We build warehouse handling equipment in small series and sell it through dealers, who also service it. Their customers lack drivers for late shifts and ask for a driverless pallet stacker, an autonomous forklift that a person on foot can also drive.

1. 200 trucks a year. Works cost at most €26,000 each, and one-off tooling at most €40,000 in all.
2. Lift 1400 kg, centred 600 mm from the fork heels, through 2844 mm in 20 s or less.
3. Pallets are 1200 x 1000 mm, entered from the 1200 side. They are open to the floor between three 100 mm runners, one in the middle and one at each edge. The deck's underside is 100 mm above the floor.
4. Without load and with the forks down: at most 2350 mm long, 960 mm wide and 2300 mm high, any hand control parked. Outer turning radius at most 1.9 m.
5. At most 1400 kg with battery, for goods lifts.
6. At least 5 km/h laden on the level. Floors slope up to 2 %. From full speed, a laden truck stops within 2 m of the stop signal.
7. Built to ISO 3691-4. It must see people in its path in both directions.
8. It finds its way without wires or rails in the floor, and takes orders by wireless.
9. 24 V battery. Four hours between changes at ten full-height lifts an hour. One person changes the battery in ten minutes without a hoist.
10. When the person driving by hand lets go, the truck brakes.
11. Dry halls, 5 to 40 °C.
12. Dealers repair it with hand tools and parts from trade catalogues.

Our shop welds, machines, bends, cuts and paints. Foundries, forges, moulders, extruders, printers, gear cutters, and hydraulic and electronics suppliers are within a day's drive.

The designer's answer:

**Carrying the load inside the wheels**

The load is 13.7 kN, 600 mm out from the heels. A counterbalanced truck tips about an axle at least 150 mm behind the heels, so the load's moment is 1400 × 0.75 = 1050 kg m. With 1150 mm forks, the length limit leaves a body of 1200 mm, whose centre lies at best 600 mm behind that axle. It would need 1750 kg just to balance, and I have 1400. The pallets are open to the floor, so I put legs under the forks instead. The load rollers stand 725 mm from the heels, so the load's centre is 125 mm inside them.

Everything under a pallet must share 100 mm of height. The lowered forks are 90 high, their sheet is 8 thick, and the legs' tops are at 78, with 18 below them. That leaves 60 mm of leg. The load puts 6.2 kN on each roller, 890 mm from the rear bulkhead: 5.5 kN m on a solid 120 x 60 bar is 77 MPa, with 3.2 mm of sag. The truck's own weight brings that to about 8 kN, 99 MPa and 4.1 mm. A 6 mm wall tube of that outline would sag nearly twice as much. I take solid S355 bar.

Each fork is S355 sheet folded over its leg. At the heel it takes 6.9 kN × 0.6 m = 4.1 kN m. Two sawn ribs, 18 x 40, inside the webs bring the lower edge from about 240 to 90 MPa. The weld at the heel is the place to watch. I estimate 140 MPa at its outer corner and about a million rated lifts, still to be tested.

**Lifting twice the stroke**

A single mast for 2844 mm would stand over 3 m high all day. I use a fixed and a moving frame, with two leaf chains that double the movement: 1422 mm of cylinder stroke under a mast 1920 high. The price is overlap. At full lift the moving frame's rollers are only 343 mm apart, and the carriage's are 315 apart. A moment of about 9.4 kN m puts up to 15 kN on one roller. On a 75.2 x 28 roller that is about 750 MPa of contact pressure, against 4 × 355/√3 = 820 MPa where S355 starts to roll out. That is under a tenth to spare on an estimate, with both rails sharing evenly, so it isn't shown to last. An off-centre load has to be worked out, and may call for harder rails or rollers set further apart.

The cylinders lift the load and carriage at two to one, and the inner frame once: (2 × 1560 + 125) × 9.81 = 32 kN, or 34 with friction. Two 40 mm bores need 135 bar, and the relief valve opens at 160. The 30 mm rod stands 1447 mm free at full lift and buckles at about 39 kN, against 17. A 12 l/min pack moves the forks at 160 mm/s. Its check valve holds the load.

**One wheel that drives, steers and stops**

The drive wheel stands 140 mm right of centre. That leaves the left for the hydraulic pack, with a castor beneath it. On a stiff frame a rigid castor could lift the drive wheel off over a bump, so the castor is sprung at 2900 N. I estimate 720 kg on the drive wheel laden, and 660 with a worn tyre.

Rolling laden takes 26 kN × 2 % = 520 N, or 60 N m at the 230 mm wheel. A 5 N m motor through 21.4:1 gives 100 N m after losses, and 300 for short spells, which covers the 120 that a 2 % climb takes. At 2950 rpm that is 6 km/h. The motor stands upright on the steering axis and turns with the gearbox, so its leads hang in loops. The housing is ductile iron, sand-cast, with two ribs, because the wheel's load stands 84 mm beside the column. Taper roller bearings carry both shafts.

Turning the wheel at a standstill takes about 0.7 × 7.1 kN × 22 mm = 110 N m. The steering motor gives 160 through a 5:1 ring. The slewing bearing hangs under a 21 mm plate on two milled bearers, and six M12 bolts hold 7 kN of pull. With 90° of steering each way, the truck turns about its load axle.

A 16 N m spring-applied brake on the motor becomes 342 N m at the wheel, or 2970 N. The tyre needs a grip of 0.42 for that, and 0.48 when worn. A wet floor would not give it.

**Seeing past its own forks**

Nose first, a safety scanner looks out through a slot in the skirt. Forks first, a second one sits between the legs, with its beam 115 mm up. In travel the forks are raised 140 mm, so the pallet's runners pass at 130. With the forks down, the carriage plate hides much of its view. The truck then creeps at 0.1 m/s, and sprung shoes in the fork tips trip after 8 mm. Stopping takes about 15 mm with a delay of 0.1 s and 25 with 0.2 s, and 27 are left. That is too close: the delay must be measured, and the creep slowed if it nears 0.2 s. Nothing watches the flanks.

The navigation laser stands on a pole, its head 74 mm above the mast in travel.

For hand driving, a sand-cast aluminium tiller swings down from a low pivot. A 1000 N gas spring acts on a 17 mm lever when it is upright and 29 mm when it is right down. It is there to stand the tiller up when released, and a switch at the pivot calls the brake outside 10° to 78°.

**Plate, bar and few tools**

At 200 a year with €40,000 for tooling, I weld the frame from laser-cut plate and sawn bar. The hood is vacuum-formed ABS, because an injection mould of that size would take the whole tooling budget. The tiller's head is printed in PA12. Motors, wheels, bearings, hydraulics, battery, controllers and sensors are bought.

The battery, 210 kg, stands behind the drive bay, under the control box. It can't go up, so it rolls out to the left on four rollers. Both hoses pass beneath it. Cables from the chassis to the control box climb inside its two uprights. Two cables reach the carriage over sheaves beside the chain pulleys, since they must follow the doubled stroke.

**Building and servicing it**

The chassis is welded and gets its rollers, castor and tiller. The drive unit, complete with the pack, is lowered in from above, and the controller panel follows. The finished mast is lowered between the side plates with 3 mm to spare each side, shimmed and bolted. Skirt, hood, control box and battery come last. In service, five screws free the box's front, and one castor shim comes out for each 2 mm of tyre wear.

**Against the brief**

- Load, height and lift time: 1400 kg through 2844 mm in 17.8 s, of 20 allowed. Met by calculation, but that the mast's rails and the forks' heel welds last is still to be shown.
- Pallets: 10 mm of height to spare, and 50 beside the middle runner. Met.
- Size: 2100 long, 867 wide over the stop button and aerial, 2052 high, against 2350, 960 and 2300. Met.
- Turning: 1.69 m, of 1.9. Met.
- Mass: estimated at 1250 kg. To be weighed.
- Speed: 6 km/h, where 5 is asked. Met.
- Stopping: down a 2 % slope, 1.5 m of braking and 0.33 m for a 0.2 s delay make 1.8 m of the 2 allowed, on a dry floor. Not shown, as the delay is assumed and the margin thin. Brake and delay have to be timed; a top speed of 5.5 km/h would make it 1.6 m.
- Seeing people: in view on straight runs, nose first and, with the forks raised, forks first; that the scanners' fields outreach the stopping distance is still to be proven. Missed in tight turns, where a flank sweeps sideways unseen, and with the forks down, where speed and tip shoes must do the work. A safety scanner must be added at each rear corner, to watch the flank and look past the carriage plate; its place within the 960 mm width and its cost have to be worked out. Neither these scanners nor the steadier stance asked for below is in the model that follows, and both hold up its release.
- ISO 3691-4: missed on tipping. The tilting test and the rest are still to be done. I estimate that it stands a 5 % side slope at full lift. Stackers are tilted to 6 % for that test, so it would fail. It tips toward the drive wheel, where the castor only leaves the floor, so the load rollers must be set wider, and the legs and forks with them. The pallet has room for that; how far they must go, and how the legs then pass the mast, has to be worked out.
- Finding its way and wireless orders: laser, computer and wireless client are fitted. To be tested on site.
- Four hours: 4.6 kWh usable allows 1.15 kW. Lifts take 0.2 and electronics 0.2, which leaves laden travel for about 60 % of the time. To be tested.
- Battery change: no hoist, but a trolley to roll it onto, which isn't in the model yet. The ten minutes, with six door screws and two stop bolts, are to be tested.
- Braking when let go: to be tested with the finished head's weight.
- Halls from 5 to 40 °C: to be tested, with the control box the warmest place.
- Dealer repair: met for wheels, castor and bought electrics. Other parts, such as the mast's thrust pads, castings, gears and the interface board, come from us. That falls short of the brief: may dealers order these from our own spares list?
- Cost: not costed, neither the truck against €26,000 nor the tooling against €40,000. Both need quotes before release. Welded plate, the formed hood, sand castings, printed shells and catalogue units serve it.

design.py (build123d, millimetres) builds the pieces and their assembly, and ends with product, the parts list, where each made piece names the folder of its shop programs. Its other words: bodies: what moves as one, the first standing still; joins: how the copies of a body hold; joints: a tree, each at 0 in the pose drawn; stops: copies that meet at the end of a range; loops: pins that close a linkage; couples: gears, screws, belts and cables; followers: pushed along until they touch; rolls: how it runs on the floor; springs: their two ends; cables: drawn only; order: each copy with the way it comes from, and how far; show: about six seconds of the product at work; along: threaded on before the wire is fixed; carries: the load of its use; yearly: how many are made in a year; spec: the ratings, loads, sizes and flows of such a product; drives: what moves each axis; tools: tool points with their payload; unit: two parts of one bought reducer or screw; tolerances: datums, sizes and fits that matter, by piece. Part 1 of 6:

FILE: design.py
"""Driverless pallet stacker, 1400 kg at 600 mm, lift 2844 mm.

x runs across the truck, y toward the fork tips, z up. The origin lies on the floor, on the centre line,
abreast of the steering axis. Heights of mast and carriage are given for lowered forks.
"""

import functools
import math
import re

from build123d import *


# Chassis
HALF, WALL, BULK_T, CLEARANCE = 400, 10, 15, 30
INSIDE = HALF - WALL
NOSE_Y, NOSE_R, DECK_Z = -265, 140, 260
POST_Y, POST_T, FLANK_TOP = (-20, 30), 30, 780
BULK_Y, BULK_TOP = 170, 800  # the bulkhead's face toward the drive bay
REAR_Y, REAR_TOP, FLANK_END = 400, 715, 545
HATCH_Z, HATCH_R, FLANK_R = (90, 735), 12, 120  # the battery rolls out to the left onto a trolley
SILL_T, SILL_FRONT = 20, 80
BAY_HALF, BAY_FRONT = 312, -172  # the deck's opening for the drive
BEARER_X, BEARER_T, BEARER_FRONT, BEARER_BOLTS = 318, 25, -85, (-65, 40, 145)
DUCT = 115  # half width of the way for hoses and cables under the battery
LEG_X, LEG_W, LEG_H, LEG_TOP, LEG_END = 190, 120, 60, 78, 1235  # solid bar
AXLE_Y, AXLE_D, LOAD_ROLLER, LOAD_CHEEK_T, SHIM = 1305, 20, 85, 15, 2
FLOOR_T, BATTERY, BATTERY_STOP, STOP_BOLTS = 20, (621, 209, 627), (40, 150, 20), (-50, 50)
BED_X, BED_ROLLER, BED_SPINDLE, BED_PLAY = (-270, -90, 90, 270), (25, 140), (10, 170), 0.4  # rollers under the battery
CASTOR, CASTOR_H, CASTOR_D, CASTOR_W, CASTOR_TRAIL, CASTOR_HOLES = (-255, 20), 185, 140, 50, 45, (105, 140)
CASTOR_SHIMS, CASTOR_SHIM_T, CASTOR_TOP = 5, 2, (140, 175)
CASTOR_SWING, CASTOR_PIVOT_Y, CASTOR_STOP, CASTOR_SEAT, CASTOR_SPRING = (-2, 3), -45, (12, 40), (52, 38), (16, 32, 58)
PLUG, PLUG_SIZE, PLUG_POLES = (352, 560), (54, 70, 26), (-12, 12)  # where the battery's plug meets its socket on the bulkhead
LEAD_HOLE, LEAD_BUSH = (PLUG[0], 450), (50, 56, 64)  # the bush's bore, seat and flange
LEAD_CLIPS, CLIP_Z, CLIP_T, CLIP_REACH = (-60, 55, 170), 455, 1.2, 14  # they hold the minus lead to the controller panel

# Covers
SHEET = 2
SKIRT_T, SKIRT_R, SKIRT_TURN, SKIRT_FLAT, SKIRT_LOW, SKIRT_HEEL = 6, 215, 73, 8, 35, 95
SKIRT_GAP, SKIRT_SHIM_W = 3, 40  # to the chassis on each side
SLOT_Z, SLOT_FROM, SCANNER_WINDOW = (85, 140), 44, (90, 222)
SKIRT_TOP_SCREWS, SKIRT_SIDE_SCREWS = ((150, -232), (305, -208)), ((-70, 125), (-70, 225))
SCANNER_Y, SHELF_Z, SHELF_T, NOSE_LAMP_Y = -313, 80, 4, -334
BAFFLE_X, BAFFLE_Z, BAFFLE_GAP, BAFFLE_TURN = 55, (60, 150), SKIRT_GAP, 65  # keeps the scanner's beam off the chassis
HOOD_HALF, HOOD_FRONT, HOOD_BACK, HOOD_LOW, HOOD_TOP, HOOD_T = 367, -170, 40, 268, 815, 3
HOOD_CROWN, HOOD_CORNER, HOOD_DRAFT, HOOD_RISE = 1800, 62, 3, 4
HOOD_KNEE, KNEE_R, HOOD_EDGE_R, HOOD_BLEND = -124, 70, 26, 8
LIP_OUT, LIP_TOP, LIP_R = 28, 322, 20
GROOVE_Y, GROOVE_R = -133, 110  # room for the tiller to swivel
DISH_Y, DISH_R, DISH_BLEND = GROOVE_Y - 1, 800, 200  # behind the tiller's pivot, room for its cheeks to swing down at full lock
GAUGE, GAUGE_Y, GAUGE_HOLE, RECESS, RECESS_TILT = (-190, 668), -126, 52.5, (112, 78), 12
STAY_Y, STAY_W, STAY_T, STAY_SCREWS, HOOD_WASHER_T = -48, 40, 6, (400, 690), 1.6
DASH_TOP, DASH_R, DASH_LOW, DASH_SCREWS = 830, 6, 780, ((-250, 790), (250, 790))
LEDGE_W, LEDGE_Y = 30, (46, 98)  # the dash lies on two ledges
LID_Y, LID_Z, LID_LOW, LID_RIM, LID_PIVOT, LID_BUSH_D, LID_OPEN = (195, 397), 790, 665, 30, (383, 775), 12, 90
LID_WASHER_T, LID_SPRING_H, LID_BUSH_HEAD = 2.5, 2.3, 3  # two disc springs, 3.2 high when free, brake each pivot
DOOR_Y, DOOR_Z = (171, 414), (84, 660)
DOOR_SCREWS = [(y, z) for y in (BULK_Y + BULK_T / 2, REAR_Y + BULK_T / 2) for z in (130, 380, 630)]

# Drive unit
DRIVE_X, WHEEL_D, WHEEL_W, WHEEL_PCD = 140, 230, 90, 76
WHEEL_Z = WHEEL_D / 2
MODULE, HELIX, PINION_TEETH, GEAR_TEETH, BEVEL_TEETH = 2, 15, 17, 62, (7, 41)
GEAR_X = MODULE * (PINION_TEETH + GEAR_TEETH) / 2 / math.cos(math.radians(HELIX))
MESH_Z, GEAR_W, PINION_W, GEAR_HUB, BACKLASH = 264, 20, 24, (250, 277), 0.1
NOSE_X, FLANGE_X, INNER_SEAT_X, CROWN_END, COVER_X = -12, (-28, -14), 58, 112, 124
HUB_R, DRUM_X, DRUM_R, COVER_BORE, COVER_PCD, COVER_T = 47, 50, 86, 150, 161, 8
CASE_Z, CASE_FLOOR, CASE_R, CHAMBER_R, LOWER_SEAT_Z = (236, 280), 246, (52, 84), 69, 192
CASE_RIB_X, CASE_RIB_T, CASE_RIB_HALF, CASE_FILLET = (60, 108), 12, 74, 4
GEAR_LID_T, GEAR_LID_R, MOTOR_PILOT = 24, 92, 60
RING_MODULE, RING_TEETH, STEER_TEETH, RING_W, RING_HUB, RING_BORE = 2.5, 100, 20, 20, 3, 110
SLEW, SLEW_H, SLEW_PCD, SLEW_PILOT = (130, 180, 240), 25, (156, 216), 190
RING_Z = CASE_Z[1] + GEAR_LID_T
SLEW_Z = RING_Z + RING_W + RING_HUB
PLATE_Z, PLATE_T, PLATE_HALF, PLATE_FRONT = SLEW_Z + SLEW_H, 21, 350, -126
STEER_REACH = RING_MODULE * (RING_TEETH + STEER_TEETH) / 2
STEER_PILOT, STEER_PCD, ENCODER_PCD, ENCODER_BEARING = 56, 90, 72, 45
STOP_D, STOP_R, STOP_AT = 20, 141, 95
VENT_X, SETTING_SHIM = 142, 1  # shim packs are made up to suit, in steps of 0.05
SPLINE_MODULE, SPLINE_TEETH, SPLINE_RUN_OUT = 1, 28, (80, 91)
MOTOR_TOP, MOTOR_FLANGE_T, BRAKE_H, BRAKE_D, BRAKE_FLANGE_T, BRAKE_PCD = 575, 12, 57.4, 128, 9, 112
BRAKE_PLAY = 0.15  # on each side of the released disc
PACK, TANK, PACK_MOUNTS, MOUNT_H = (-212, 40), (190, 160, 165), (110, 204), 15
PLATE_DUCT = (-96, 0, 64)  # left, right and front edge
PANEL_HALF, PANEL_Z, PANEL_T, PANEL_SCREWS = 305, (430, 780), 8, (580, 250)
# On the panel: middle, then width, height and depth
PANEL_UNITS = {"Traction controller": ((-70, 650), (140, 180, 70)), "Steering controller": ((90, 670), (140, 150, 50)),
               "Converter": ((228, 670), (90, 160, 45)), "Main contactor": ((-178, 725), (56, 80, 60)),
               "Pump contactor": ((-245, 725), (50, 80, 55)), "Fuse holder": ((247, 535), (70, 104, 35)),
               "Horn": ((-220, 575), (70, 80, 35))}

# Mast
MAST_X, MAST_Y, MAST_Z = 367, 473, (40, 1920)
RAIL_W, RAIL_H, RAIL_T, RAIL_GAP = 106, 45, 15, 4  # both frames are of one channel, the inner one too
RAIL_FRONT = MAST_Y - RAIL_W / 2
INNER_X, INNER_Z = MAST_X - RAIL_H - RAIL_GAP, (48, 1848)
STROKE, MAST_UP = 1422, 70
FOOT_ROLLER_Z, TOP_ROLLER_Z, CARRIAGE_ROLLERS = 80, 1845, (70, 385)
TRACK, TRACK_Y, TRACK_BEVEL, TRACK_PLAY, RAIL_NOTCH = (30, 20, 1500), 448, 6, 0.1, 125
ROLLER_D, ROLLER_TREAD, ROLLER_BORE, ROLLER_W, STUB_COLLAR, STUB_END, STUB_SPIGOT = 75.2, 28, 35, 20, 5, 29.5, 20
PAD_SHIM, PAD_PLAY = 1, 0.5
PAD_REACH, TOP_ROLLER_Y = RAIL_GAP + RAIL_H - RAIL_T, TRACK_Y + TRACK[1] / 2 + TRACK_PLAY + ROLLER_D / 2
TIE_T, TOP_TIE_HALF, TOP_TIE_Y = 25, 389, 360
MID_TIE_T, MID_TIE_Z, MID_TIE_Y = 50, 1600, (320, 400)
BLOCK, BLOCK_T, BLOCK_Z, BLOCK_BOLTS = (80, 100), 20, (160, 640), (-25, 25)
HEAD_T, FOOT_TIE_Z = 15, (96, 146)
CYLINDER_X, CYLINDER_D, ROD_D, CYLINDER_Z, ROD_TOP, SEAT_T = LEG_X, 50, 30, (86, 1655), 1680, 20
PULLEY_Z, PULLEY_D, PULLEY_W, PULLEY_PIN, FORK_PLATE_T, CHAIN = 1778, 96, 36, 25, 12, 16
CHAIN_R = (PULLEY_D + CHAIN) / 2
SHEAVE_X, SHEAVE_R, SHEAVE_W = 151.5, 59, 14
CABLE_CLAMP, CABLE_CLAMP_REACH, CABLE_CLAMP_SEAT = (28, 20, 28), 10, 22  # one at each end of a carriage cable, in line with its sheave
CLAMP_T, CLAMP_PLAY, BUFFER_T, CLAMP_BOLTS = 20, 1.5, 4, ((-14, 362), (14, 362))
CLAMP_Z = MID_TIE_Z - CLAMP_T
GUARD_Z, GUARD_HALF, GUARD_T, GUARD_PITCH, GUARD_WEB, GUARD_LUGS, LUG_X, LUG_T = (725, 1550), 360, 4, 50, 6, (800, 1170, 1525), 343, 8
GUARD_GRID = (13, 16)
PANE_T = 2
MAST_LAMP_Z = 1743

# Carriage and forks
FORK_Y, FORK_L, FORK_W, FORK_TOP, FORK_H, FORK_T, FORK_R = 580, 1150, 180, 90, 64, 8, 16
FORK_FLANGE, FORK_RISE, FORK_TONGUE, RIB, HEEL_BEVEL = 1018, 14, 1108, (18, 40, 860), 6
LEAD_GUARD, LEAD_GUARD_END = (6, 10, 760), 800
CARRIAGE_HALF, CARRIAGE_TOP, CARRIAGE_T, CHEEK_T = 290, 760, 25, 15
HEEL_X, HEEL_T, HEEL_DEPTH, HEEL_TOP, HEEL_BAR_Z, HEEL_BAR_H = 94, 20, 45, 270, 86, 60
CARRIAGE_BACK = FORK_Y - CARRIAGE_T
CHEEK_X = INNER_X - RAIL_H - RAIL_GAP
HEEL_BAR_L = CHEEK_X - CHEEK_T - HEEL_X - HEEL_T
ANCHOR_LUG_Z, WIRE_LUG_Z, WIRE_Y, LIDAR_Z, LIDAR_Y, LIDAR_NOTCH = 205, 260, 464, 225, 552, 100
REAR_SCANNER, REAR_SCANNER_Y, REAR_SCANNER_TILT, REAR_SCANNER_SCREWS = (80, 95), 535, 1.5, (60, 60)  # its beam leaves 67 above its foot
LEG_TIE_Z, LEG_TIE_Y, SWITCH_RECESS = 40, (430, 484), 12
JUNCTION, JUNCTION_Z = (120, 50, 26), 305
# Fork tip, measured from the fork's heel
TIP_H, TIP_BAR, TIP_GUIDE, TIP_SHOE, TIP_ROD_X, TIP_SCREW_X, TIP_TRAVEL = 30, (915, 930), (985, 1020), 1085, 38, 54, 35
SHOE_T, SHOE_LEAD_IN, SHOE_GAP, SHOE_POCKET = 25, 20, 24, 25
TIP_ROD_D, TIP_ROD_HEAD, TIP_ROD_THREAD = 16, (24, 11), (12, 18)  # ISO 7379
TIP_SWITCH, TIP_SWITCH_GAP, TIP_SWITCH_SCREWS = (12, 40, 26), 2, ((0, -14), (0, 2))
TIP_Z = FORK_TOP - FORK_T - TIP_H / 2
TIP_SCREWS = [(s * TIP_SCREW_X, sum(y) / 2) for y in (TIP_BAR, TIP_GUIDE) for s in (-1, 1)]
TIP_SENSOR_Y, TIP_SENSOR_SCREWS = (1072, 1102), ((0, 1078), (0, 1094))
TIP_SWITCH_X = TIP_ROD_X - TIP_ROD_HEAD[0] / 2 - TIP_SWITCH_GAP - TIP_SWITCH[0] / 2
TIP_SWITCHES = [(s * TIP_SWITCH_X, TIP_GUIDE[0] - 1 - TIP_SWITCH[1] / 2) for s in (-1, 1)]

# Tiller, measured from its pivot
TILLER_Y, TILLER_Z, TILLER_DOWN = -225, 385, 85
TILLER_BACK, TILLER_FRONT, TILLER_TAPER, TILLER_WALL, CAST_DRAFT = 22, -38, 1.4, 8, 2
ARM_HALF, ARM_FOOT, NECK_Z, SADDLE_Z, HORN_X, HORN_TOP, GRIP_Z, BAR_D = 42, 45, 598, 655, (177, 205), 760, 740, 20
CHEEK_HALF, CHEEK_TOP, CHEEK_PROUD, JAW = 84, 215, 6, 46.5
SPRING_LOW, SPRING_HIGH, PIVOT_D = (-20, -25), (4, 205), 16
GAS_SPRING_L, GAS_SPRING_STROKE, GAS_SPRING_FLOOR = 240, 70, 26  # longer than it is fitted, so that it presses the upright tiller on its stop
BASE, BASE_Z, BASE_LUG_T, BASE_LUG_X = (140, 80, 50), 276, 15, 45
HOUSING_D, HOUSING_L, HOUSING_FLANGE, SENSOR_PCD = 58, 80, (96, 8), 52.5
SWIVEL_RIM, SWIVEL_STOP_R, SWIVEL_SLOT, SWIVEL_PIN = (60, 92, 15), 38, 20, (12, 28)
HOUSING_SCREWS = [(s * 34, t * 20) for s in (-1, 1) for t in (-1, 1)]
COVER_SCREWS = [(s * (ARM_HALF - TILLER_WALL / 2), z) for s in (-1, 1) for z in (260, 500)] + [(-60, 651), (60, 651)]
CORD_GRIP, CORD_Y = (20, 76), 8  # on the cover, where the cable leaves the arm
TILLER_SWITCH, SWITCH_SCREWS = (-21, 86), ((0, -8), (0, 8))  # on the cover
CAM_R, CAM_T, CAM_GAP, DRIVING_ANGLES = (13, 38), 15, 2, (10, 78)
SIGHT_HOLE, SIGHT_Z = 20, 68
POD_HALF, POD_NECK, POD_DEPTH, POD_TOP, POD_WALL, POD_EDGE_R = 135, 50, 30, 765, 3, 8
BELLY_PIVOT, BELLY_GAP, BELLY_LUG, BELLY_PIN, BELLY_STROKE = (14, 12), 5, (24, 34.5), (4, 24), 3  # from the top of the head
THROTTLE_COLLAR, THROTTLE_W, THROTTLE_TURN = (36, 7), 19, 25  # collar and travel
POD_SCREWS, POD_KEYS = [(-78, 676), (78, 676), (-30, 716), (30, 716)], [(-40, 686), (0, 720), (40, 686)]

# Control box and what stands on it
BOX_HALF, BOX_Y, BOX_Z, BOX_RETURN, BOX_BEND, SIDE_T, BACK_T = 370, (85, 265), (1265, 1640), 24, 3, 4, 5
UPRIGHT, UPRIGHT_Y, UPRIGHT_TOP = (30, 80, 3), 140, 1530
BOX_BOLTS, SLEEVE_D, SIDE_STOP_Z, BOX_DUCT_Z = (1365, 1420), 14, 1485, 1310
FOOT_Z, FOOT_W, FOOT_T, FOOT_BOLTS = (455, 900), 60, 12, (490, 610, 730)
FASCIA_Z, FASCIA_H, SCREEN, SCREEN_CUT, SCREEN_SCREWS = 1413, 132, (180, 132), (150, 108), (166, 96)
BUTTON_HOLE, BUTTONS = 22.3, {"Front stop": -228, "Start button": -120, "Status lamp": 130, "Key switch": 178, "Reset button": 228}
BEACON, GLAND, POLE_Y, POLE, POLE_TOP, POLE_BOLT_X = (-305, 160), (-78, 232), 232, 30, 1880, 36
POLE_FOOT_T, BACKING_HALF, BACKING_T = 8, 60, 5
AERIAL, AERIAL_Z, AERIAL_POSTS = (268, 160), 1755, (-40, 40)
LASER_PCD, LASER_PLATE_T, LASER_PAD = 104, 5, 10
BACK_SCREWS = [(x, z) for x in (-330, 0, 330) for z in (1277, 1628)]
FRONT_LAP, FRONT_SCREW_Y, FRONT_SCREW_X = 30, 104, ((-330, 0, 330), (-90, 90))  # below and on top
FRONT_PLAY = 0.3  # under each flange of the box's front, for the coats and the bends' scatter; its screws spring the flanges home
RIGHT_STOP = (225, 1400)  # behind the right upright
COMPUTER, DIN_RAIL, DIN_L, BOARD = (-190, 1535), (165, 1545), 300, (-150, 1345)
DIN_MODULES = {"Motion monitor": (33, 22.5), "Safety controller": (80, 68), "Input module": (145, 45), "Ethernet switch": (200, 45), "Wireless client": (260, 55)}
BOARD_SIZE, BOARD_HOLES, BOARD_T, SOCKET_H = (130, 80), (120, 70), 1.6, 10
BOARD_PLUGS = {"Computer": (-38, 31), "Beacon": (-16, 31), "Mast lamp": (0, 31), "Safety controller": (16, 31), "Ethernet switch": (36, 31),
               "Start button": (-44, -31), "Status lamp": (-26, -31), "Junction box": (-2, -31), "CAN": (24, -31), "Supply": (44, -31)}
BACK_DUCT, BACK_GLAND = (-25, 1560), 32  # for the four cables to the mast
AERIAL_GROMMET = (4, 8, 9.6)  # bore, groove and lips

# The load
PALLET, PALLET_DECK, PALLET_OPENING, LOAD_TOP = (1200, 1000), 22, 100, 1140
STRAP_Z, STRAP_W = 925, 40
# One switch at the heel sees the deck's edge while the forks enter, the other once the deck lies on them
PALLET_SWITCHES = [(-75, PALLET_OPENING + PALLET_DECK / 2), (75, FORK_TOP + PALLET_DECK / 2)]

# Standard parts
PITCH = {3: 0.5, 4: 0.7, 5: 0.8, 6: 1, 8: 1.25, 10: 1.5, 12: 1.75, 16: 2}
CLEAR = {3: 3.4, 4: 4.5, 5: 5.5, 6: 6.6, 8: 9, 10: 11, 12: 13.5, 16: 17.5}
TAPER = {30204: (20, 47, 15.25, 14, 12), 30206: (30, 62, 17.25, 16, 14), 30207: (35, 72, 18.25, 17, 15)}  # bore, outside, width, cone, cup
BALL = {6204: (20, 28.6, 47, 14), 6005: (25, 32, 47, 12)}  # bore, inner ring, outside, width
# DIN 471: groove, thickness, lug height, ring width, plier hole, lug width, gap
CIRCLIP = {14: (13.4, 1, 3.5, 2.1, 1.7, 3.4, 3.3), 16: (15.2, 1, 3.7, 2.2, 1.7, 3.4, 3.3), 20: (19, 1.2, 4, 2.6, 2, 4, 3.6),
           25: (23.9, 1.2, 4.4, 3, 2, 4, 4.2), 35: (33, 1.5, 5.6, 3.9, 2.5, 5, 5)}
KEY = {14: (5, 5, 3, 2.3), 20: (6, 6, 3.5, 2.8)}  # DIN 6885: width, height, depth in shaft and hub
KEYWAY_PLAY = 0.06  # D10 in a hub
SHAFT_NUT = {17: (1, 28, 8.6), 25: (1.5, 38, 10.5)}  # GUK: pitch, outside, height
TAPER_PRESS, BALL_PRESS = 0.04, 0.02  # interference of a bearing in its seat
DOWEL_PRESS = 0.02  # of an m6 dowel in its reamed hole
DOWEL_POSITION = 0.05  # the zone that each of the gearbox's dowel holes lies in
EDGE_BREAK = 0.3  # of the large plates' cut edges that a hand meets

SIDES = (-1, 1)
RIGHT, LEFT, BACK, FRONT, UP, DOWN = (1, 0, 0), (-1, 0, 0), (0, 1, 0), (0, -1, 0), (0, 0, 1), (0, 0, -1)


# ---------------------------------------------------------------- features

def tan(degrees):
    return math.tan(math.radians(degrees))


def polar(radius, degrees, about=(0, 0)):
    return about[0] + radius * math.cos(math.radians(degrees)), about[1] + radius * math.sin(math.radians(degrees))


def circle_of(count, diameter, first=0, about=(0, 0)):
    return [polar(diameter / 2, first + 360 * k / count, about) for k in range(count)]


def corners_of(size, about=(0, 0)):
    return [(about[0] + s * size[0] / 2, about[1] + t * size[1] / 2) for s in SIDES for t in SIDES]


def both_sides(*points):
    """The right half of an outline, and its mirror image on the way back."""
    return [*points, *[(-p[0], *p[1:]) for p in reversed(points) if p[0]]]


def span(middle, width):
    return middle - width / 2, middle + width / 2


def outline(*points, plane=Plane.XY):
    """A sketch through (u, v) or (u, v, corner radius)."""
    with BuildSketch(plane) as sketch:
        Polygon(*[p[:2] for p in points], align=None)
        for u, v, radius in (p for p in points if len(p) > 2):
            fillet(sketch.vertices().sort_by_distance((u, v, 0))[0], radius)
    return sketch.sketch


def rectangle(u, v, radius=0, plane=Plane.XY):
    """A sketch between two limits each way."""
    return outline(*[(a, b, radius) if radius else (a, b) for a, b in ((u[0], v[0]), (u[1], v[0]), (u[1], v[1]), (u[0], v[1]))], plane=plane)


def half_section(*points):
    """The section of a turned piece about z, through (diameter, z) or (diameter, z, chamfer)."""
    with BuildSketch(Plane.XZ) as sketch:
        Polygon(*[(p[0] / 2, p[1]) for p in points], align=None)
        for d, z, size in (p for p in points if len(p) > 2):
            chamfer(sketch.vertices().sort_by_distance((d / 2, z, 0))[0], size)
    return sketch.sketch


def block(x, y, z, mode=Mode.ADD):
    with Locations((sum(x) / 2, sum(y) / 2, sum(z) / 2)):
        Box(abs(x[1] - x[0]), abs(y[1] - y[0]), abs(z[1] - z[0]), mode=mode)


def along(axis, height, u, v):
    """A place on a line parallel to an axis; u and v are the two other coordinates, in the order x, y, z."""
    return {"x": Location((height, u, v), (0, 90, 0)), "y": Location((u, height, v), (-90, 0, 0)), "z": Location((u, v, height))}[axis]


def bosses(d, reach, points=((0, 0),), axis="z", mode=Mode.ADD):
    with Locations(*[along(axis, sum(reach) / 2, u, v) for u, v in points]):
        Cylinder(d / 2, abs(reach[1] - reach[0]), mode=mode)


def holes(d, reach, points=((0, 0),), axis="z"):
    bosses(d, reach, points, axis, Mode.SUBTRACT)


def blind_threads(d, face, depth, points=((0, 0),), axis="z"):
    """Tapped holes from a face; depth is signed. The core hole goes three pitches further."""
    holes(d, (face, face + depth), points, axis)
    holes(round(d - PITCH[d] + 0.01, 1), (face, face + depth + math.copysign(3 * PITCH[d], depth)), points, axis)


def keyway(bore, reach):
    """In a hub about z, toward +x."""
    width, _, _, depth = KEY[bore]
    block((0, bore / 2 + depth), span(0, width + KEYWAY_PLAY), reach, Mode.SUBTRACT)


def key_seat(shaft, middle, length):
    """In a shaft about z, toward +x."""
    width, _, depth, _ = KEY[shaft]
    with BuildSketch(Plane.YZ.offset(shaft / 2 - depth)) as seat:
        with Locations((0, middle)):
            SlotOverall(length, width, rotation=90)
    extrude(seat.sketch, depth + 1, mode=Mode.SUBTRACT)


def circlip_groove(shaft, face, way, d=None):
    """Section points of a groove whose loaded flank lies at face."""
    groove, thickness = CIRCLIP[shaft][:2]
    far = face + way * (thickness + 0.1)
    return [(d or shaft, face), (groove, face), (groove, far), (d or shaft, far)]


def tube_section(width, height, wall, radius):
    with BuildSketch() as tube:
        RectangleRounded(width, height, radius)
        RectangleRounded(width - 2 * wall, height - 2 * wall, radius - wall, mode=Mode.SUBTRACT)
    return tube.sketch


def channel_section(half, top, low, t, radius, plane):
    """A bent U, open downward; radius is the inner one."""
    return outline(*both_sides((half - t, top - t, radius), (half - t, low), (half, low), (half, top, radius + t)), plane=plane)


def hull(first, second, apart):
    """Two circles on the x axis and the tangents between them."""
    turn = math.degrees(math.acos((first - second) / apart))
    a, b = polar(first, turn), polar(second, turn, (apart, 0))
    with BuildSketch() as sketch:
        with BuildLine():
            ThreePointArc(a, (-first, 0), (a[0], -a[1]))
            Line((a[0], -a[1]), (b[0], -b[1]))
            ThreePointArc((b[0], -b[1]), (apart + second, 0), b)
            Line(b, a)
        make_face()
    return sketch.sketch


def gear_section(module, teeth, helix=0, backlash=BACKLASH):
    """Involute teeth of 20 degrees, 2.25 modules deep, the first on +x."""
    lean = math.cos(math.radians(helix))
    pitch, angle = module * teeth / 2 / lean, math.atan(tan(20) / lean)
    base, tip, root = pitch * math.cos(angle), pitch + module, pitch - 1.25 * module

    def half_width(r):
        here = math.acos(min(base / r, 1))
        return math.degrees(math.pi / 2 / teeth - backlash / 2 / pitch + math.tan(angle) - angle - math.tan(here) + here)

    start = max(base, root)
    radii = [start + (tip - start) * k / 4 for k in range(5)]
    edges = []
    for k in range(teeth):
        middle, foot = 360 * k / teeth, half_width(start)
        rising = [polar(r, middle - half_width(r)) for r in radii]
        falling = [polar(r, middle + half_width(r)) for r in reversed(radii)]
        gap = [polar(root, middle + a) for a in (foot, 180 / teeth, 360 / teeth - foot)]
        edges += [Edge.make_spline([Vector(p) for p in rising]), Edge.make_three_point_arc(rising[-1], polar(tip, middle), falling[0]),
                  Edge.make_spline([Vector(p) for p in falling]), Edge.make_three_point_arc(*gap)]
        if start > root:
            edges += [Edge.make_line(polar(root, middle - foot), rising[0]), Edge.make_line(falling[-1], gap[0])]
    return Face(Wire(edges))


def helical_teeth(teeth, width, helix):
    """About z, with the middle of the face at z = 0."""
    twist = math.degrees(width * 2 * math.sin(math.radians(helix)) / (MODULE * teeth))
    face = gear_section(MODULE, teeth, helix).moved(Location((0, 0, -width / 2), -twist / 2))
    return Solid.extrude_linear_with_rotation(face, (0, 0, -width / 2), (0, 0, width), twist)


# ---------------------------------------------------------------- chassis: a weldment of laser-cut plates and tubes
# Upright plates are drawn flat, in the two truck coordinates that they span.

MAST_BOLTS = [(MAST_Y, z + dz) for z in BLOCK_Z for dz in BLOCK_BOLTS]
FLOOR_Z = LEG_TOP + FLOOR_T
BATTERY_Y = (BULK_Y + BULK_T + REAR_Y) / 2
PANEL_HOLES = corners_of(PANEL_SCREWS, (0, sum(PANEL_Z) / 2))
CLIP_HOLES = [(x, CLIP_Z - CLIP_REACH) for x in LEAD_CLIPS]
PLUG_HOLES = [(PLUG[0] + dx, PLUG[1] - PLUG_SIZE[1] / 2) for dx in PLUG_POLES]
SILL_X = INSIDE - SILL_T
BED_Z = LEG_TOP + FLOOR_T / 2
BATTERY_Z = BED_Z + BED_ROLLER[0] / 2
SKIRT_HOLES = [(s * x, y) for x, y in SKIRT_TOP_SCREWS for s in SIDES]
BATTERY_STOP_X = (BATTERY[0] + BATTERY_STOP[0]) / 2 + 1
BATTERY_STOP_HOLES = [(s * BATTERY_STOP_X, y) for s in SIDES for y in STOP_BOLTS]
SCANNER_DUCT = (-85, 200)
WIRE_ENCODER_HOLES = [(s * 46, WIRE_Y) for s in SIDES]
REAR_SCANNER_HOLES = corners_of(REAR_SCANNER_SCREWS, (0, REAR_SCANNER_Y))


def make_side_plate():
    """The band over the hatch carries part of the mast's moment. The lid lies on the top edge, shut or open."""
    with BuildPart() as plate:
        extrude(outline((POST_Y[1], CLEARANCE), (FLANK_END, CLEARANCE, 20), (FLANK_END, LID_Z, FLANK_R), (LID_Y[0], LID_Z), (BULK_Y + BULK_T, FLANK_TOP), (POST_Y[1], FLANK_TOP)), WALL)
        extrude(rectangle((BULK_Y + BULK_T, REAR_Y), HATCH_Z, HATCH_R), WALL, mode=Mode.SUBTRACT)
        holes(CLEAR[16], (0, WALL), MAST_BOLTS)
        holes(10, (0, WALL), [(UPRIGHT_Y, z) for z in FOOT_BOLTS])
        holes(8, (0, WALL), [LID_PIVOT])
        holes(6, (0, WALL), DOOR_SCREWS)
    return plate.part


def make_sill_bar():
    """Doubles the side plate under the hatch. The mast's lower block stands on its raised end"""
    back, ledge = REAR_Y + BULK_T, BLOCK_Z[0] - BLOCK[1] / 2
    with BuildPart() as bar:
        extrude(outline((SILL_FRONT, CLEARANCE), (FLANK_END, CLEARANCE, 20), (FLANK_END, ledge, 10), (back, ledge), (back, LEG_TOP), (SILL_FRONT + 60, LEG_TOP), (SILL_FRONT, CLEARANCE + 20)), SILL_T)
    return bar.part


def nose_outline(inset, back):
    return both_sides((HALF - inset, NOSE_Y + inset, NOSE_R - inset), (HALF - inset, back))


def make_nose_band():
    with BuildPart() as band:
        extrude(Pos(0, 0, CLEARANCE) * outline(*nose_outline(0, POST_Y[1])), DECK_Z - WALL - CLEARANCE)
        extrude(outline(*nose_outline(WALL, POST_Y[1] + 1)), DECK_Z, mode=Mode.SUBTRACT)
        holes(8, (-HALF, HALF), SKIRT_SIDE_SCREWS, "x")
        holes(30, (NOSE_Y, NOSE_Y + WALL), [SCANNER_DUCT], "y")
    return band.part


def make_deck():
    with BuildPart() as deck:
        extrude(outline(*both_sides((HALF, NOSE_Y, NOSE_R), (HALF, POST_Y[1]), (INSIDE, POST_Y[1]), (INSIDE, BULK_Y),
                                    (BAY_HALF, BULK_Y), (BAY_HALF, BAY_FRONT, 60))), WALL)
        bosses(2 * (GROOVE_R + HOOD_T), (0, WALL), [(0, GROOVE_Y - GROOVE_R)])  # floors the hood's groove, and keeps fingers from the steering gears
        block((-HALF, HALF), (2 * NOSE_Y, NOSE_Y), (0, WALL), Mode.SUBTRACT)
        holes(HOUSING_D + 0.5, (0, WALL), [(0, TILLER_Y)])
        holes(CLEAR[6], (0, WALL), [(x, TILLER_Y + y) for x, y in HOUSING_SCREWS])
        holes(8, (0, WALL), SKIRT_HOLES)
    return deck.part


def make_bulkhead():
    with BuildPart() as plate:
        extrude(outline(*both_sides((DUCT, LEG_TOP, 6), (DUCT, CLEARANCE), (SILL_X, CLEARANCE), (SILL_X, LEG_TOP), (INSIDE, LEG_TOP), (INSIDE, FLANK_TOP - 2),
                                    (HOOD_HALF - 8, FLANK_TOP - 2), (HOOD_HALF - 8, BULK_TOP))), BULK_T)
        holes(LEAD_BUSH[1], (0, BULK_T), [LEAD_HOLE])
        holes(8, (0, BULK_T), PANEL_HOLES)
        holes(6, (0, BULK_T), [*DASH_SCREWS, *PLUG_HOLES])
    return plate.part


def make_rear_bulkhead():
    with BuildPart() as plate:
        extrude(outline(*both_sides((LEG_X + LEG_W / 2, LEG_TOP), (LEG_X + LEG_W / 2, CLEARANCE), (SILL_X, CLEARANCE), (SILL_X, LEG_TOP), (INSIDE, LEG_TOP), (INSIDE, REAR_TOP))), BULK_T)
    return plate.part


BED_SLOT = BED_SPINDLE[0] + BED_PLAY


def make_battery_floor():
    """Each roller hangs in a window, with the ends of its spindle in a slot."""
    with BuildPart() as floor:
        extrude(rectangle((-INSIDE, INSIDE), span(0, REAR_Y - BULK_Y - BULK_T)), FLOOR_T)
        for x in BED_X:
            extrude(rectangle(span(x, BED_ROLLER[0] + 5), span(0, BED_ROLLER[1] + 5), 3), FLOOR_T, mode=Mode.SUBTRACT)
        with BuildSketch(Plane.XY.offset((FLOOR_T - BED_SPINDLE[0]) / 2)):
            with Locations(*[(x, 0) for x in BED_X]):
                SlotCenterToCenter(BED_SPINDLE[1], BED_SLOT, rotation=90)
        extrude(amount=FLOOR_T, mode=Mode.SUBTRACT)
        holes(10, (0, FLOOR_T), BATTERY_STOP_HOLES)
    return floor.part


def make_battery_stop():
    with BuildPart() as stop:
        extrude(rectangle(span(0, BATTERY_STOP[0]), span(0, BATTERY_STOP[1]), 5), BATTERY_STOP[2])
        holes(CLEAR[10], (0, BATTERY_STOP[2]), [(0, y) for y in STOP_BOLTS])
    return stop.part


def make_dash_ledge():
    with BuildPart() as ledge:
        extrude(rectangle(span(0, LEDGE_W), LEDGE_Y), WALL)
    return ledge.part


def make_corner_post():
    with BuildPart() as post:
        extrude(tube_section(POST_T, POST_Y[1] - POST_Y[0], 3, 6), FLANK_TOP - DECK_Z)
    return post.part


def make_drive_bearer():
    with BuildPart() as bearer:
        extrude(rectangle((BEARER_FRONT, BULK_Y), (DECK_Z, PLATE_Z)), BEARER_T)
        blind_threads(12, PLATE_Z, -24, [(y, BEARER_T / 2) for y in BEARER_BOLTS], "y")
    return bearer.part


def make_hood_stay():
    with BuildPart() as stay:
        extrude(rectangle(span(0, STAY_W), (DECK_Z, STAY_SCREWS[1] + 20)), STAY_T)
        holes(6, (0, STAY_T), [(0, z) for z in STAY_SCREWS])
    return stay.part


def make_castor_plate():
    with BuildPart() as plate:
        extrude(outline((-INSIDE, CASTOR[1] - 90), (CASTOR[0] + 80, CASTOR[1] - 90, 20), (CASTOR[0] + 80, BULK_Y), (-INSIDE, BULK_Y)), 20)
        holes(10, (0, 20), corners_of(CASTOR_HOLES, CASTOR))
    return plate.part


def make_castor_shim():
    """The pack is made up so that the castor's arm stands level. One comes out for each 2 mm that the drive tyre wears"""
    with BuildPart() as shim:
        extrude(rectangle(span(0, CASTOR_TOP[0]), span(0, CASTOR_TOP[1]), 12), CASTOR_SHIM_T)
        holes(CLEAR[10], (0, CASTOR_SHIM_T), corners_of(CASTOR_HOLES))
    return shim.part


def make_leg():
    with BuildPart() as leg:
        extrude(rectangle(span(0, LEG_W), span(0, LEG_H)), LEG_END - BULK_Y - BULK_T)
    return leg.part


def make_leg_tie():
    """Welded between the legs with a slight fall. The carriage plate's notch comes down round its tongue, from which the rear scanner looks
    over the load rollers, under raised forks and their load, and into a pallet on the floor"""
    (near, far), half, tongue = LEG_TIE_Y, LEG_X - LEG_W / 2, REAR_SCANNER[0] / 2
    with BuildPart() as tie:
        extrude(outline(*both_sides((half, near), (half, far), (tongue, far, 12), (tongue, REAR_SCANNER_Y + tongue, 8))), WALL)
        holes(6, (0, WALL), WIRE_ENCODER_HOLES)
        holes(CLEAR[5], (0, WALL), REAR_SCANNER_HOLES)
    return tie.part


def make_cylinder_seat():
    """About the cylinder. It reaches to the rear bulkhead and tapers toward the rollers, so that the leg has no notch at its root."""
    half = LEG_W / 2 - 12
    with BuildPart() as seat:
        extrude(outline(*both_sides((half, REAR_Y + BULK_T - MAST_Y), (half, 25), (20, FLANK_END - MAST_Y, 10))), CYLINDER_Z[0] - LEG_TOP)
        holes(20.5, (0, CYLINDER_Z[0] - LEG_TOP))
    return seat.part


def make_load_cheek():
    """About the load axle."""
    root, top, low = LEG_END - AXLE_Y, LEG_TOP - LOAD_ROLLER / 2, LEG_TOP - LEG_H - LOAD_ROLLER / 2
    with BuildPart() as cheek:
        extrude(outline((root, low), (25, low, 20), (62, -4, 8), (62, 14, 8), (25, top, 20), (root, top)), LOAD_CHEEK_T)
        holes(AXLE_D, (0, LOAD_CHEEK_T))
        holes(6, (-30, top), [(0, LOAD_CHEEK_T / 2)], "y")
    return cheek.part


AXLE_HALF = LOAD_ROLLER / 2 + SHIM + LOAD_CHEEK_T


def make_load_axle():
    d = AXLE_D - 0.02
    with BuildPart() as axle:
        revolve(half_section((0, -AXLE_HALF), (d, -AXLE_HALF, 1), (d, AXLE_HALF, 1), (0, AXLE_HALF)), Axis.Z)
        holes(6, (-d, d), [(0, AXLE_HALF - LOAD_CHEEK_T / 2)], "y")
    return axle.part


def make_roller_spacer():
    half = LOAD_ROLLER / 2 - BALL[6204][3]
    with BuildPart() as spacer:
        revolve(half_section((20.5, -half), (26, -half, 0.5), (26, half, 0.5), (20.5, half)), Axis.Z)
    return spacer.part


# ---------------------------------------------------------------- skirt and covers

SKIRT_CENTRE = (HALF + SKIRT_GAP + SKIRT_T - SKIRT_R, NOSE_Y + NOSE_R)
SKIRT_BACK = POST_Y[0] - 2
WINDOW_SIDE = (SCANNER_WINDOW[0] / 2 + 2, NOSE_Y - 140), (SCANNER_WINDOW[0] / 2 - 2, NOSE_Y - 65)  # square to the crown
SCANNER_HOLES = [(-35, SCANNER_Y + 25), (35, SCANNER_Y + 25)]


def skirt_plan(inset, back=SKIRT_BACK):
    """Straight sides, two round corners and a crowned front, with a short flat between the curves."""
    radius = SKIRT_R - inset
    start, end = polar(radius, 0, SKIRT_CENTRE), polar(radius, -SKIRT_TURN, SKIRT_CENTRE)
    crown = polar(SKIRT_FLAT, -SKIRT_TURN - 90, end)
    apex = crown[1] - crown[0] * tan((90 - SKIRT_TURN) / 2)
    with BuildSketch() as plan:
        with BuildLine():
            Polyline((0, back), (start[0], back), start)
            RadiusArc(start, end, radius)
            Line(end, crown)
            mirror(about=Plane.YZ)
            ThreePointArc(crown, (0, apex), (-crown[0], crown[1]))
        make_face()
    return plan.sketch


def make_skirt_band():
    slot_end = polar(2 * SKIRT_R, -SLOT_FROM, SKIRT_CENTRE)
    with BuildPart() as heel:  # the lower edge climbs round each corner and leaves the chassis bare
        for k in range(7):
            top = SKIRT_HEEL - (SKIRT_HEEL - SKIRT_LOW) * k / 6
            add(rectangle((SKIRT_R - 20, SKIRT_R + 10), (0, top), plane=Plane(SKIRT_CENTRE, x_dir=polar(1, -SLOT_FROM * k / 6), z_dir=polar(1, -SLOT_FROM * k / 6 - 90))))
        loft()
    with BuildPart() as band:
        extrude(Pos(0, 0, SKIRT_LOW) * skirt_plan(0), DECK_Z - SKIRT_LOW)
        extrude(skirt_plan(SKIRT_T, SKIRT_BACK + 1), DECK_Z, mode=Mode.SUBTRACT)
        add([heel.part, heel.part.mirror(Plane.YZ)], mode=Mode.SUBTRACT)
        block((-2 * HALF, 2 * HALF), (SKIRT_CENTRE[1], 0), (0, SKIRT_HEEL), Mode.SUBTRACT)
        extrude(Pos(0, 0, SLOT_Z[0]) * outline(*both_sides(slot_end[:1] + (-600,), slot_end, SKIRT_CENTRE)), SLOT_Z[1] - SLOT_Z[0], mode=Mode.SUBTRACT)
        extrude(Pos(0, 0, SLOT_Z[0]) * outline(*both_sides(*WINDOW_SIDE)), SCANNER_WINDOW[1] - SLOT_Z[0], mode=Mode.SUBTRACT)
        holes(CLEAR[8], (-2 * HALF, 2 * HALF), SKIRT_SIDE_SCREWS, "x")
    return band.part


def make_skirt_top():
    with BuildPart() as top:
        extrude(skirt_plan(0), SKIRT_T)
        extrude(outline(*both_sides((HOUSING_FLANGE[0] / 2 + 2, TILLER_Y), (HOUSING_FLANGE[0] / 2 + 2, BAY_FRONT), (DRIVE_X + 60, BAY_FRONT), (BAY_HALF - 30, BAY_FRONT + 16),
                                    (HOOD_HALF - 4, -90), (HOOD_HALF - 4, 0))), SKIRT_T, mode=Mode.SUBTRACT)
        holes(HOUSING_FLANGE[0] + 4, (0, SKIRT_T), [(0, TILLER_Y)])
        holes(CLEAR[8], (0, SKIRT_T), SKIRT_HOLES)
        holes(BUTTON_HOLE, (0, SKIRT_T), [(0, NOSE_LAMP_Y)])
    return top.part


def make_skirt_shelf():
    with BuildPart() as shelf:
        extrude(skirt_plan(SKIRT_T), SHELF_T)
        block((-2 * HALF, 2 * HALF), (NOSE_Y - BAFFLE_GAP - SHEET, 0), (0, SHELF_T), Mode.SUBTRACT)
        extrude(rectangle(span(0, 630), (-600, 0)), SHELF_T, mode=Mode.INTERSECT)
        holes(CLEAR[5], (0, SHELF_T), SCANNER_HOLES)
    return shelf.part


def make_skirt_shim():
    """Fills the gap that the skirt slides on with; its sheet is picked to suit the two weldments"""
    (y, low), (_, high) = SKIRT_SIDE_SCREWS
    with BuildPart() as shim:
        extrude(rectangle((y - SKIRT_SHIM_W / 2, SKIRT_BACK), (low - SKIRT_SHIM_W / 2, high + SKIRT_SHIM_W / 2), 5), SKIRT_GAP)
        holes(CLEAR[10], (0, SKIRT_GAP), SKIRT_SIDE_SCREWS)
    return shim.part


def make_skirt_baffle():
    """About the centre of the nose's corner and its own half height, so that one piece serves both sides."""
    inner, outer, flat = NOSE_R + BAFFLE_GAP, NOSE_R + BAFFLE_GAP + SHEET, BAFFLE_X - HALF + NOSE_R
    with BuildPart() as baffle:
        with BuildSketch():
            with BuildLine():
                Polyline((0, -inner), (flat, -inner), (flat, -outer), (0, -outer))
                CenterArc((0, 0), outer, -90, BAFFLE_TURN)
                Line(polar(outer, BAFFLE_TURN - 90), polar(inner, BAFFLE_TURN - 90))
                CenterArc((0, 0), inner, -90, BAFFLE_TURN)
            make_face()
        extrude(amount=(BAFFLE_Z[1] - BAFFLE_Z[0]) / 2, both=True)
    return baffle.part


def hood_plan(inset, back, front=HOOD_FRONT, half=HOOD_HALF):
    with BuildSketch() as plan:
        Polygon(*both_sides(*[(half - inset + (y - HOOD_BACK) * tan(HOOD_DRAFT), y) for y in (-300, back)]), align=None)
        with Locations(Location((0, front + HOOD_CROWN), 90)):
            Circle(HOOD_CROWN - inset, mode=Mode.INTERSECT)
        fillet(plan.vertices().sort_by(Axis.Y)[:2], HOOD_CORNER - inset)
    return plan.sketch


@functools.cache
def hood_body(inset, back, low):
    """The hood as a solid, inset from its skin: crowned front, sloping shoulder, flared foot, groove, dish and instrument recess."""
    def top(y):
        return HOOD_TOP - inset + (y - HOOD_BACK) * tan(HOOD_RISE)

    knee = HOOD_KNEE + inset * tan(20)
    with BuildPart() as lip:
        extrude(Pos(0, 0, low) * hood_plan(inset, -60, HOOD_FRONT - LIP_OUT, HOOD_HALF - 1), 2 * LIP_TOP - low)
        extrude(outline((-260, low), (0, low), (0, LIP_TOP - inset + 25), (-260, LIP_TOP - inset - 22), plane=Plane.YZ), HALF, both=True, mode=Mode.INTERSECT)
        fillet([e for e in lip.edges() if e.bounding_box().min.Z > low + 5 and e.center().Y < -61], LIP_R - inset)
    with BuildPart() as hood:
        extrude(Pos(0, 0, low) * hood_plan(inset, back), HOOD_TOP + 50 - low)
        extrude(outline((knee - 100, low), (back, low), (back, top(back)), (knee, top(knee), KNEE_R - inset), (knee - 100, top(knee) - 100), plane=Plane.YZ),
                HALF, both=True, mode=Mode.INTERSECT)
        across = [e for e in hood.edges().filter_by(GeomType.LINE) if e.bounding_box().size.X > 100]
        fillet([e for e in hood.edges() if e.bounding_box().min.Z > HOOD_TOP - 115 and e.center().Y < back - 1 and e not in across], HOOD_EDGE_R - inset)
        with Locations((0, DISH_Y - DISH_R, TILLER_Z)):
            Sphere(DISH_R + inset, mode=Mode.SUBTRACT)
        fillet([e for e in hood.edges(Select.NEW) if e.center().Z > low + 1], DISH_BLEND - inset)
        add(lip.part)
        fillet([e for e in hood.edges(Select.NEW) if e.center().Z > low + 1 and e.center().Y < -110], HOOD_BLEND + inset)
        holes(2 * (GROOVE_R + inset), (low, HOOD_TOP + 50), [(0, GROOVE_Y - GROOVE_R)])
        fillet([e for e in hood.edges(Select.NEW) if e.center().Z > low + 1], HOOD_BLEND - inset)
        with BuildSketch(Plane.XZ.offset(5 - HOOD_FRONT)):
            with Locations((GAUGE[0] - 6, GAUGE[1] - 8)):
                Ellipse(RECESS[0] + 1.5 * inset, RECESS[1] + 1.2 * inset, rotation=RECESS_TILT)
        with BuildSketch(Plane.XZ.offset(-GAUGE_Y - inset)):
            with Locations(GAUGE):
                Ellipse(58 + 0.5 * inset, 48 + 0.6 * inset, rotation=RECESS_TILT)
        loft(mode=Mode.SUBTRACT)
        fillet(max(hood.edges(Select.LAST), key=lambda e: e.length), 2 * HOOD_BLEND - inset)
    return hood.part


def hood_screw(side, z):
    """On the hood's drafted flank, with z pointing outward."""
    x, y = polar(1, -HOOD_DRAFT)
    return Location(Plane((side * (HOOD_HALF + (STAY_Y - HOOD_BACK) * tan(HOOD_DRAFT)), STAY_Y, z), x_dir=UP, z_dir=(side * x, y, 0)))


def make_hood():
    with BuildPart() as hood:
        add(hood_body(0, HOOD_BACK, HOOD_LOW))
        add(hood_body(HOOD_T, HOOD_BACK + 20, HOOD_LOW - 20), mode=Mode.SUBTRACT)
        holes(GAUGE_HOLE, span(GAUGE_Y, 20), [GAUGE], "y")
        with Locations(*[hood_screw(s, z) for s in SIDES for z in STAY_SCREWS]):
            Cylinder(CLEAR[6] / 2, 20, mode=Mode.SUBTRACT)
    return hood.part

def make_dash():
    front, back, half, bend = HOOD_BACK + 2, BULK_Y + BULK_T + SHEET, HOOD_HALF + 1, DASH_R + SHEET
    with BuildPart() as dash:
        extrude(channel_section(half, DASH_TOP, DASH_LOW, SHEET, DASH_R, Plane.XZ.offset(-back + bend + 1)), back - front - 2 * bend - 2)
        extrude(Pos(0, (front + back) / 2) * channel_section((back - front) / 2, DASH_TOP, DASH_LOW - 2, SHEET, DASH_R, Plane.YZ), half - bend - 1, both=True)
        holes(CLEAR[6], (back - SHEET, back), DASH_SCREWS, "y")
    return dash.part


LID_HALF = HALF + LID_WASHER_T + SHEET
LID_BUSH_L = LID_WASHER_T + SHEET + LID_SPRING_H


def make_battery_lid():
    """Its rims stand between the side plates. Its rear corners are notched, and when open it stands on the notches' ends."""
    (front, back), top, bend = LID_Y, LID_Z + SHEET, 2 * SHEET
    heel = LID_PIVOT[0] - LID_Z + LID_PIVOT[1]
    with BuildPart() as lid:
        extrude(channel_section(LID_HALF, top, LID_LOW, SHEET, SHEET, Plane.XZ.offset(-back)), back - front)
        extrude(outline((front, LID_LOW), (front + 24, LID_LOW), (front, LID_PIVOT[1] - 10), plane=Plane.YZ), 2 * HALF, both=True, mode=Mode.SUBTRACT)
        for y in (front, back):
            block(span(0, 2 * INSIDE - 8), span(y, 2 * bend + 4), (LID_Z, top), Mode.SUBTRACT)
        for s in SIDES:
            block((s * (INSIDE - 4), s * LID_HALF), (heel, back), (LID_Z - SHEET - 0.5, top), Mode.SUBTRACT)
        extrude(Pos(0, (front + back) / 2) * channel_section((back - front) / 2, top, top - LID_RIM, SHEET, SHEET, Plane.YZ), INSIDE - 8, both=True)
        chamfer([e for e in lid.edges().filter_by(Axis.Y) if abs(e.center().Z - top + LID_RIM) < 0.01], LID_RIM - 2 * bend)
        holes(LID_BUSH_D + 0.4, (-2 * HALF, 2 * HALF), [LID_PIVOT], "x")
        extrude(Pos(0, 0, LID_Z) * rectangle(span(0, 110), span(front + 40, 26), 12), SHEET, mode=Mode.SUBTRACT)  # hand hole
    return lid.part


def make_lid_bush():
    top = LID_BUSH_L + LID_BUSH_HEAD
    with BuildPart() as bush:
        revolve(half_section((8.5, 0), (LID_BUSH_D, 0, 0.3), (LID_BUSH_D, LID_BUSH_L), (26, LID_BUSH_L), (26, top, 0.5), (8.5, top)), Axis.Z)
    return bush.part


def make_battery_door():
    with BuildPart() as door:
        extrude(rectangle(DOOR_Y, DOOR_Z, 8), SHEET)
        holes(CLEAR[6], (0, SHEET), DOOR_SCREWS)
    return door.part


# ---------------------------------------------------------------- drive unit, about the steering axis

LID_SCREWS = [polar((CHAMBER_R + CASE_R[1]) / 2, s * a, (GEAR_X, 0)) for a in (20, 65, 110) for s in SIDES] + [(-21, -36), (-21, 36)]
LID_DOWELS = [(20, -50), (20, 50)]  # the first places the lid; the second, in a slot, only keeps it from turning
DOWEL_SLOT = (9, 8, 15)  # length, width and depth in the lid, along the line of the dowels
RING_BOLTS = circle_of(6, SLEW_PCD[0], 30)
SLEW_BOLTS = circle_of(8, SLEW_PCD[1], 22.5)
COVER_BOLTS = circle_of(6, COVER_PCD)
DRAIN = [(0, -50)]
WHEEL_BOLTS = circle_of(5, WHEEL_PCD)
OUTER_SEAT_X = TAPER[30207][2]
CROWN_X = INNER_SEAT_X + TAPER[30206][2]
SPLINE_X, SPLINE_D, RUN_OUT_D = (SPLINE_RUN_OUT[1], CROWN_END - 3), SPLINE_MODULE * (SPLINE_TEETH + 2), SPLINE_MODULE * (SPLINE_TEETH - 2.6)
UPPER_SEAT_Z = GEAR_HUB[1] + TAPER[30204][2]
PINION_NUT_Z = GEAR_HUB[1] + TAPER[30204][3]
NUT_POCKET = (34, PINION_NUT_Z + 10 - CASE_Z[1])
GEAR_KEY_L = 25
SHAFT_SEATS = [TAPER[size][0] + TAPER_PRESS for size in (30207, 30206)]
WHEEL_AXIS = Axis((0, 0, WHEEL_Z), RIGHT)
STOCK = 3


def axle_section(*points):
    """Through (x, radius) or (x, radius, corner radius), above the wheel's axis."""
    return outline(*[(p[0], WHEEL_Z + p[1], *p[2:]) for p in points], plane=Plane.XZ)


@functools.cache
def gearbox_casting():
    """The housing's outside as cast, parted at y = 0: hub, crown wheel drum, column and gear case.
    Two ribs beside the column take the wheel's moment from the drum to the case's side walls, past its thin floor."""
    def drafted(low, high):
        """Two end faces that close in from the parting, as (y, height)."""
        return both_sides((0, low), (100, low + 100 * tan(1.5)), (100, high - 100 * tan(1.5)), (0, high))

    root, end = CASE_RIB_T / 2, CASE_RIB_T / 2 - CASE_RIB_HALF * tan(1.5)
    rib = outline(*both_sides((end, -CASE_RIB_HALF, 3), (root, 0), (end, CASE_RIB_HALF, 3)))
    with BuildPart() as neck:
        bosses(66, (WHEEL_Z + 60, CASE_Z[0] + 6), [(GEAR_X + 2, 0)])
        for x in CASE_RIB_X:
            extrude(Pos(x, 0, WHEEL_Z) * rib, CASE_FLOOR - WHEEL_Z)
            fillet(neck.edges(Select.NEW).filter_by(Axis.Z), 2 * CASE_FILLET)
    with BuildPart() as case:
        extrude(Pos(0, 0, CASE_Z[0]) * hull(*CASE_R, GEAR_X), 60)
        extrude(outline(*drafted(CASE_Z[0], CASE_Z[1] + STOCK + 2), plane=Plane.YZ), 200, both=True, mode=Mode.INTERSECT)
    with BuildPart() as body:
        for radius, ends in ((HUB_R, (NOSE_X - STOCK - 1, 60)), (DRUM_R, (DRUM_X, COVER_X + STOCK + 2))):
            add(Solid.make_cylinder(radius, 200, Plane.YZ.offset(-50)).moved(Pos(0, 0, WHEEL_Z)) & Solid.extrude(outline(*[(x, y) for y, x in drafted(*ends)]).face(), (0, 0, 300)))
        fillet([e for e in body.edges().filter_by(GeomType.ELLIPSE) if abs(e.center().X - DRUM_X) < 4], 5)
        for upper in (neck, case):
            add(upper.part)
            fillet(body.edges(Select.NEW), CASE_FILLET)
    return body.part


@functools.cache
def gearbox_core(prints=30):
    """The oil room as cored, with stock in the bearing seats, and a print at each of its three mouths."""
    with BuildPart() as core:
        revolve(axle_section((NOSE_X - prints, 0), (NOSE_X - prints, 33), (OUTER_SEAT_X - STOCK, 33, 3), (OUTER_SEAT_X - STOCK, 27), (INNER_SEAT_X + STOCK, 27), (INNER_SEAT_X + STOCK, 28),
                             (CROWN_X - 4, 28), (CROWN_X - 4, 40), (61, 42, 3), (60, 73, 4), (COVER_X + prints, 73), (COVER_X + prints, 0)), WHEEL_AXIS)
        bosses(40, (WHEEL_Z + 55, CASE_FLOOR), [(GEAR_X, 0)])
        bosses(49, (LOWER_SEAT_Z + 18, CASE_FLOOR), [(GEAR_X, 0)])
        for d, x in ((2 * CHAMBER_R, GEAR_X), (50, 0)):
            revolve(outline((x, CASE_FLOOR), (x + d / 2, CASE_FLOOR, 3), (x + d / 2, CASE_Z[1] + prints), (x, CASE_Z[1] + prints), plane=Plane.XZ), Axis((x, 0, 0), UP))
    return core.part


def make_gearbox_housing():
    axis = [(0, WHEEL_Z)]
    with BuildPart() as housing:
        add(gearbox_casting())
        add(gearbox_core(), mode=Mode.SUBTRACT)
        block((-100, 200), (-100, 100), (CASE_Z[1], CASE_Z[1] + 20), Mode.SUBTRACT)
        holes(2 * DRUM_R + 10, (COVER_X, COVER_X + 20), axis, "x")
        holes(110, (NOSE_X - 20, NOSE_X), axis, "x")
        holes(TAPER[30207][1] - TAPER_PRESS, (NOSE_X, OUTER_SEAT_X), axis, "x")
        holes(TAPER[30206][1] - TAPER_PRESS, (INNER_SEAT_X, CROWN_X), axis, "x")
        holes(COVER_BORE, (COVER_X - 10, COVER_X), axis, "x")
        for d, face, way in ((TAPER[30207][1] - TAPER_PRESS, NOSE_X, 1), (COVER_BORE, COVER_X, -1)):  # lead-ins for the seal and the O-ring
            revolve(axle_section((face, 0), (face, d / 2 + 1), (face + way, d / 2), (face + way, 0)), WHEEL_AXIS, mode=Mode.SUBTRACT)
        holes(TAPER[30204][1] - TAPER_PRESS, (LOWER_SEAT_Z - SETTING_SHIM, CASE_FLOOR), [(GEAR_X, 0)])
        blind_threads(6, COVER_X, -14, [(y, WHEEL_Z + z) for y, z in COVER_BOLTS], "x")
        blind_threads(6, CASE_Z[1], -15, LID_SCREWS)
        holes(8, (CASE_Z[1] - 12, CASE_Z[1]), LID_DOWELS)
    return housing.part


def make_gearbox_lid():
    """Both sides are ground flat. Liquid gasket seals it to the housing and to the motor's pilot. Oil is filled through the vent, up to the helical gear."""
    seat = UPPER_SEAT_Z + SETTING_SHIM - CASE_Z[1]
    with BuildPart() as lid:
        extrude(hull(GEAR_LID_R, CASE_R[1], GEAR_X), GEAR_LID_T)
        holes(MOTOR_PILOT, (0, GEAR_LID_T))
        holes(TAPER[30204][1] - TAPER_PRESS, (0, seat), [(GEAR_X, 0)])
        holes(NUT_POCKET[0], (0, NUT_POCKET[1]), [(GEAR_X, 0)])
        holes(8, (0, GEAR_LID_T), LID_DOWELS)
        with BuildSketch(), Locations(LID_DOWELS[1]):
            SlotOverall(*DOWEL_SLOT[:2], rotation=90)
        extrude(amount=DOWEL_SLOT[2], mode=Mode.SUBTRACT)
        holes(12, (0, GEAR_LID_T), [(VENT_X, 0)])
        holes(CLEAR[6], (0, GEAR_LID_T), LID_SCREWS)
        holes(11, (GEAR_LID_T - 7, GEAR_LID_T), LID_SCREWS)
        blind_threads(8, GEAR_LID_T, -14, RING_BOLTS)
    return lid.part


def make_gearbox_cover():
    d = COVER_BORE - 0.08
    with BuildPart() as cover:
        revolve(half_section((0, COVER_T), (2 * DRUM_R, COVER_T, 1), (2 * DRUM_R, 0), (d, 0), (d, -2), (146, -2), (146, -5.4), (d, -5.4), (d, -9, 1),
                             (132, -9), (132, 0), (0, 0)), Axis.Z)
        holes(CLEAR[6], (0, COVER_T), COVER_BOLTS)
        holes(12, (0, COVER_T), DRAIN)
    return cover.part
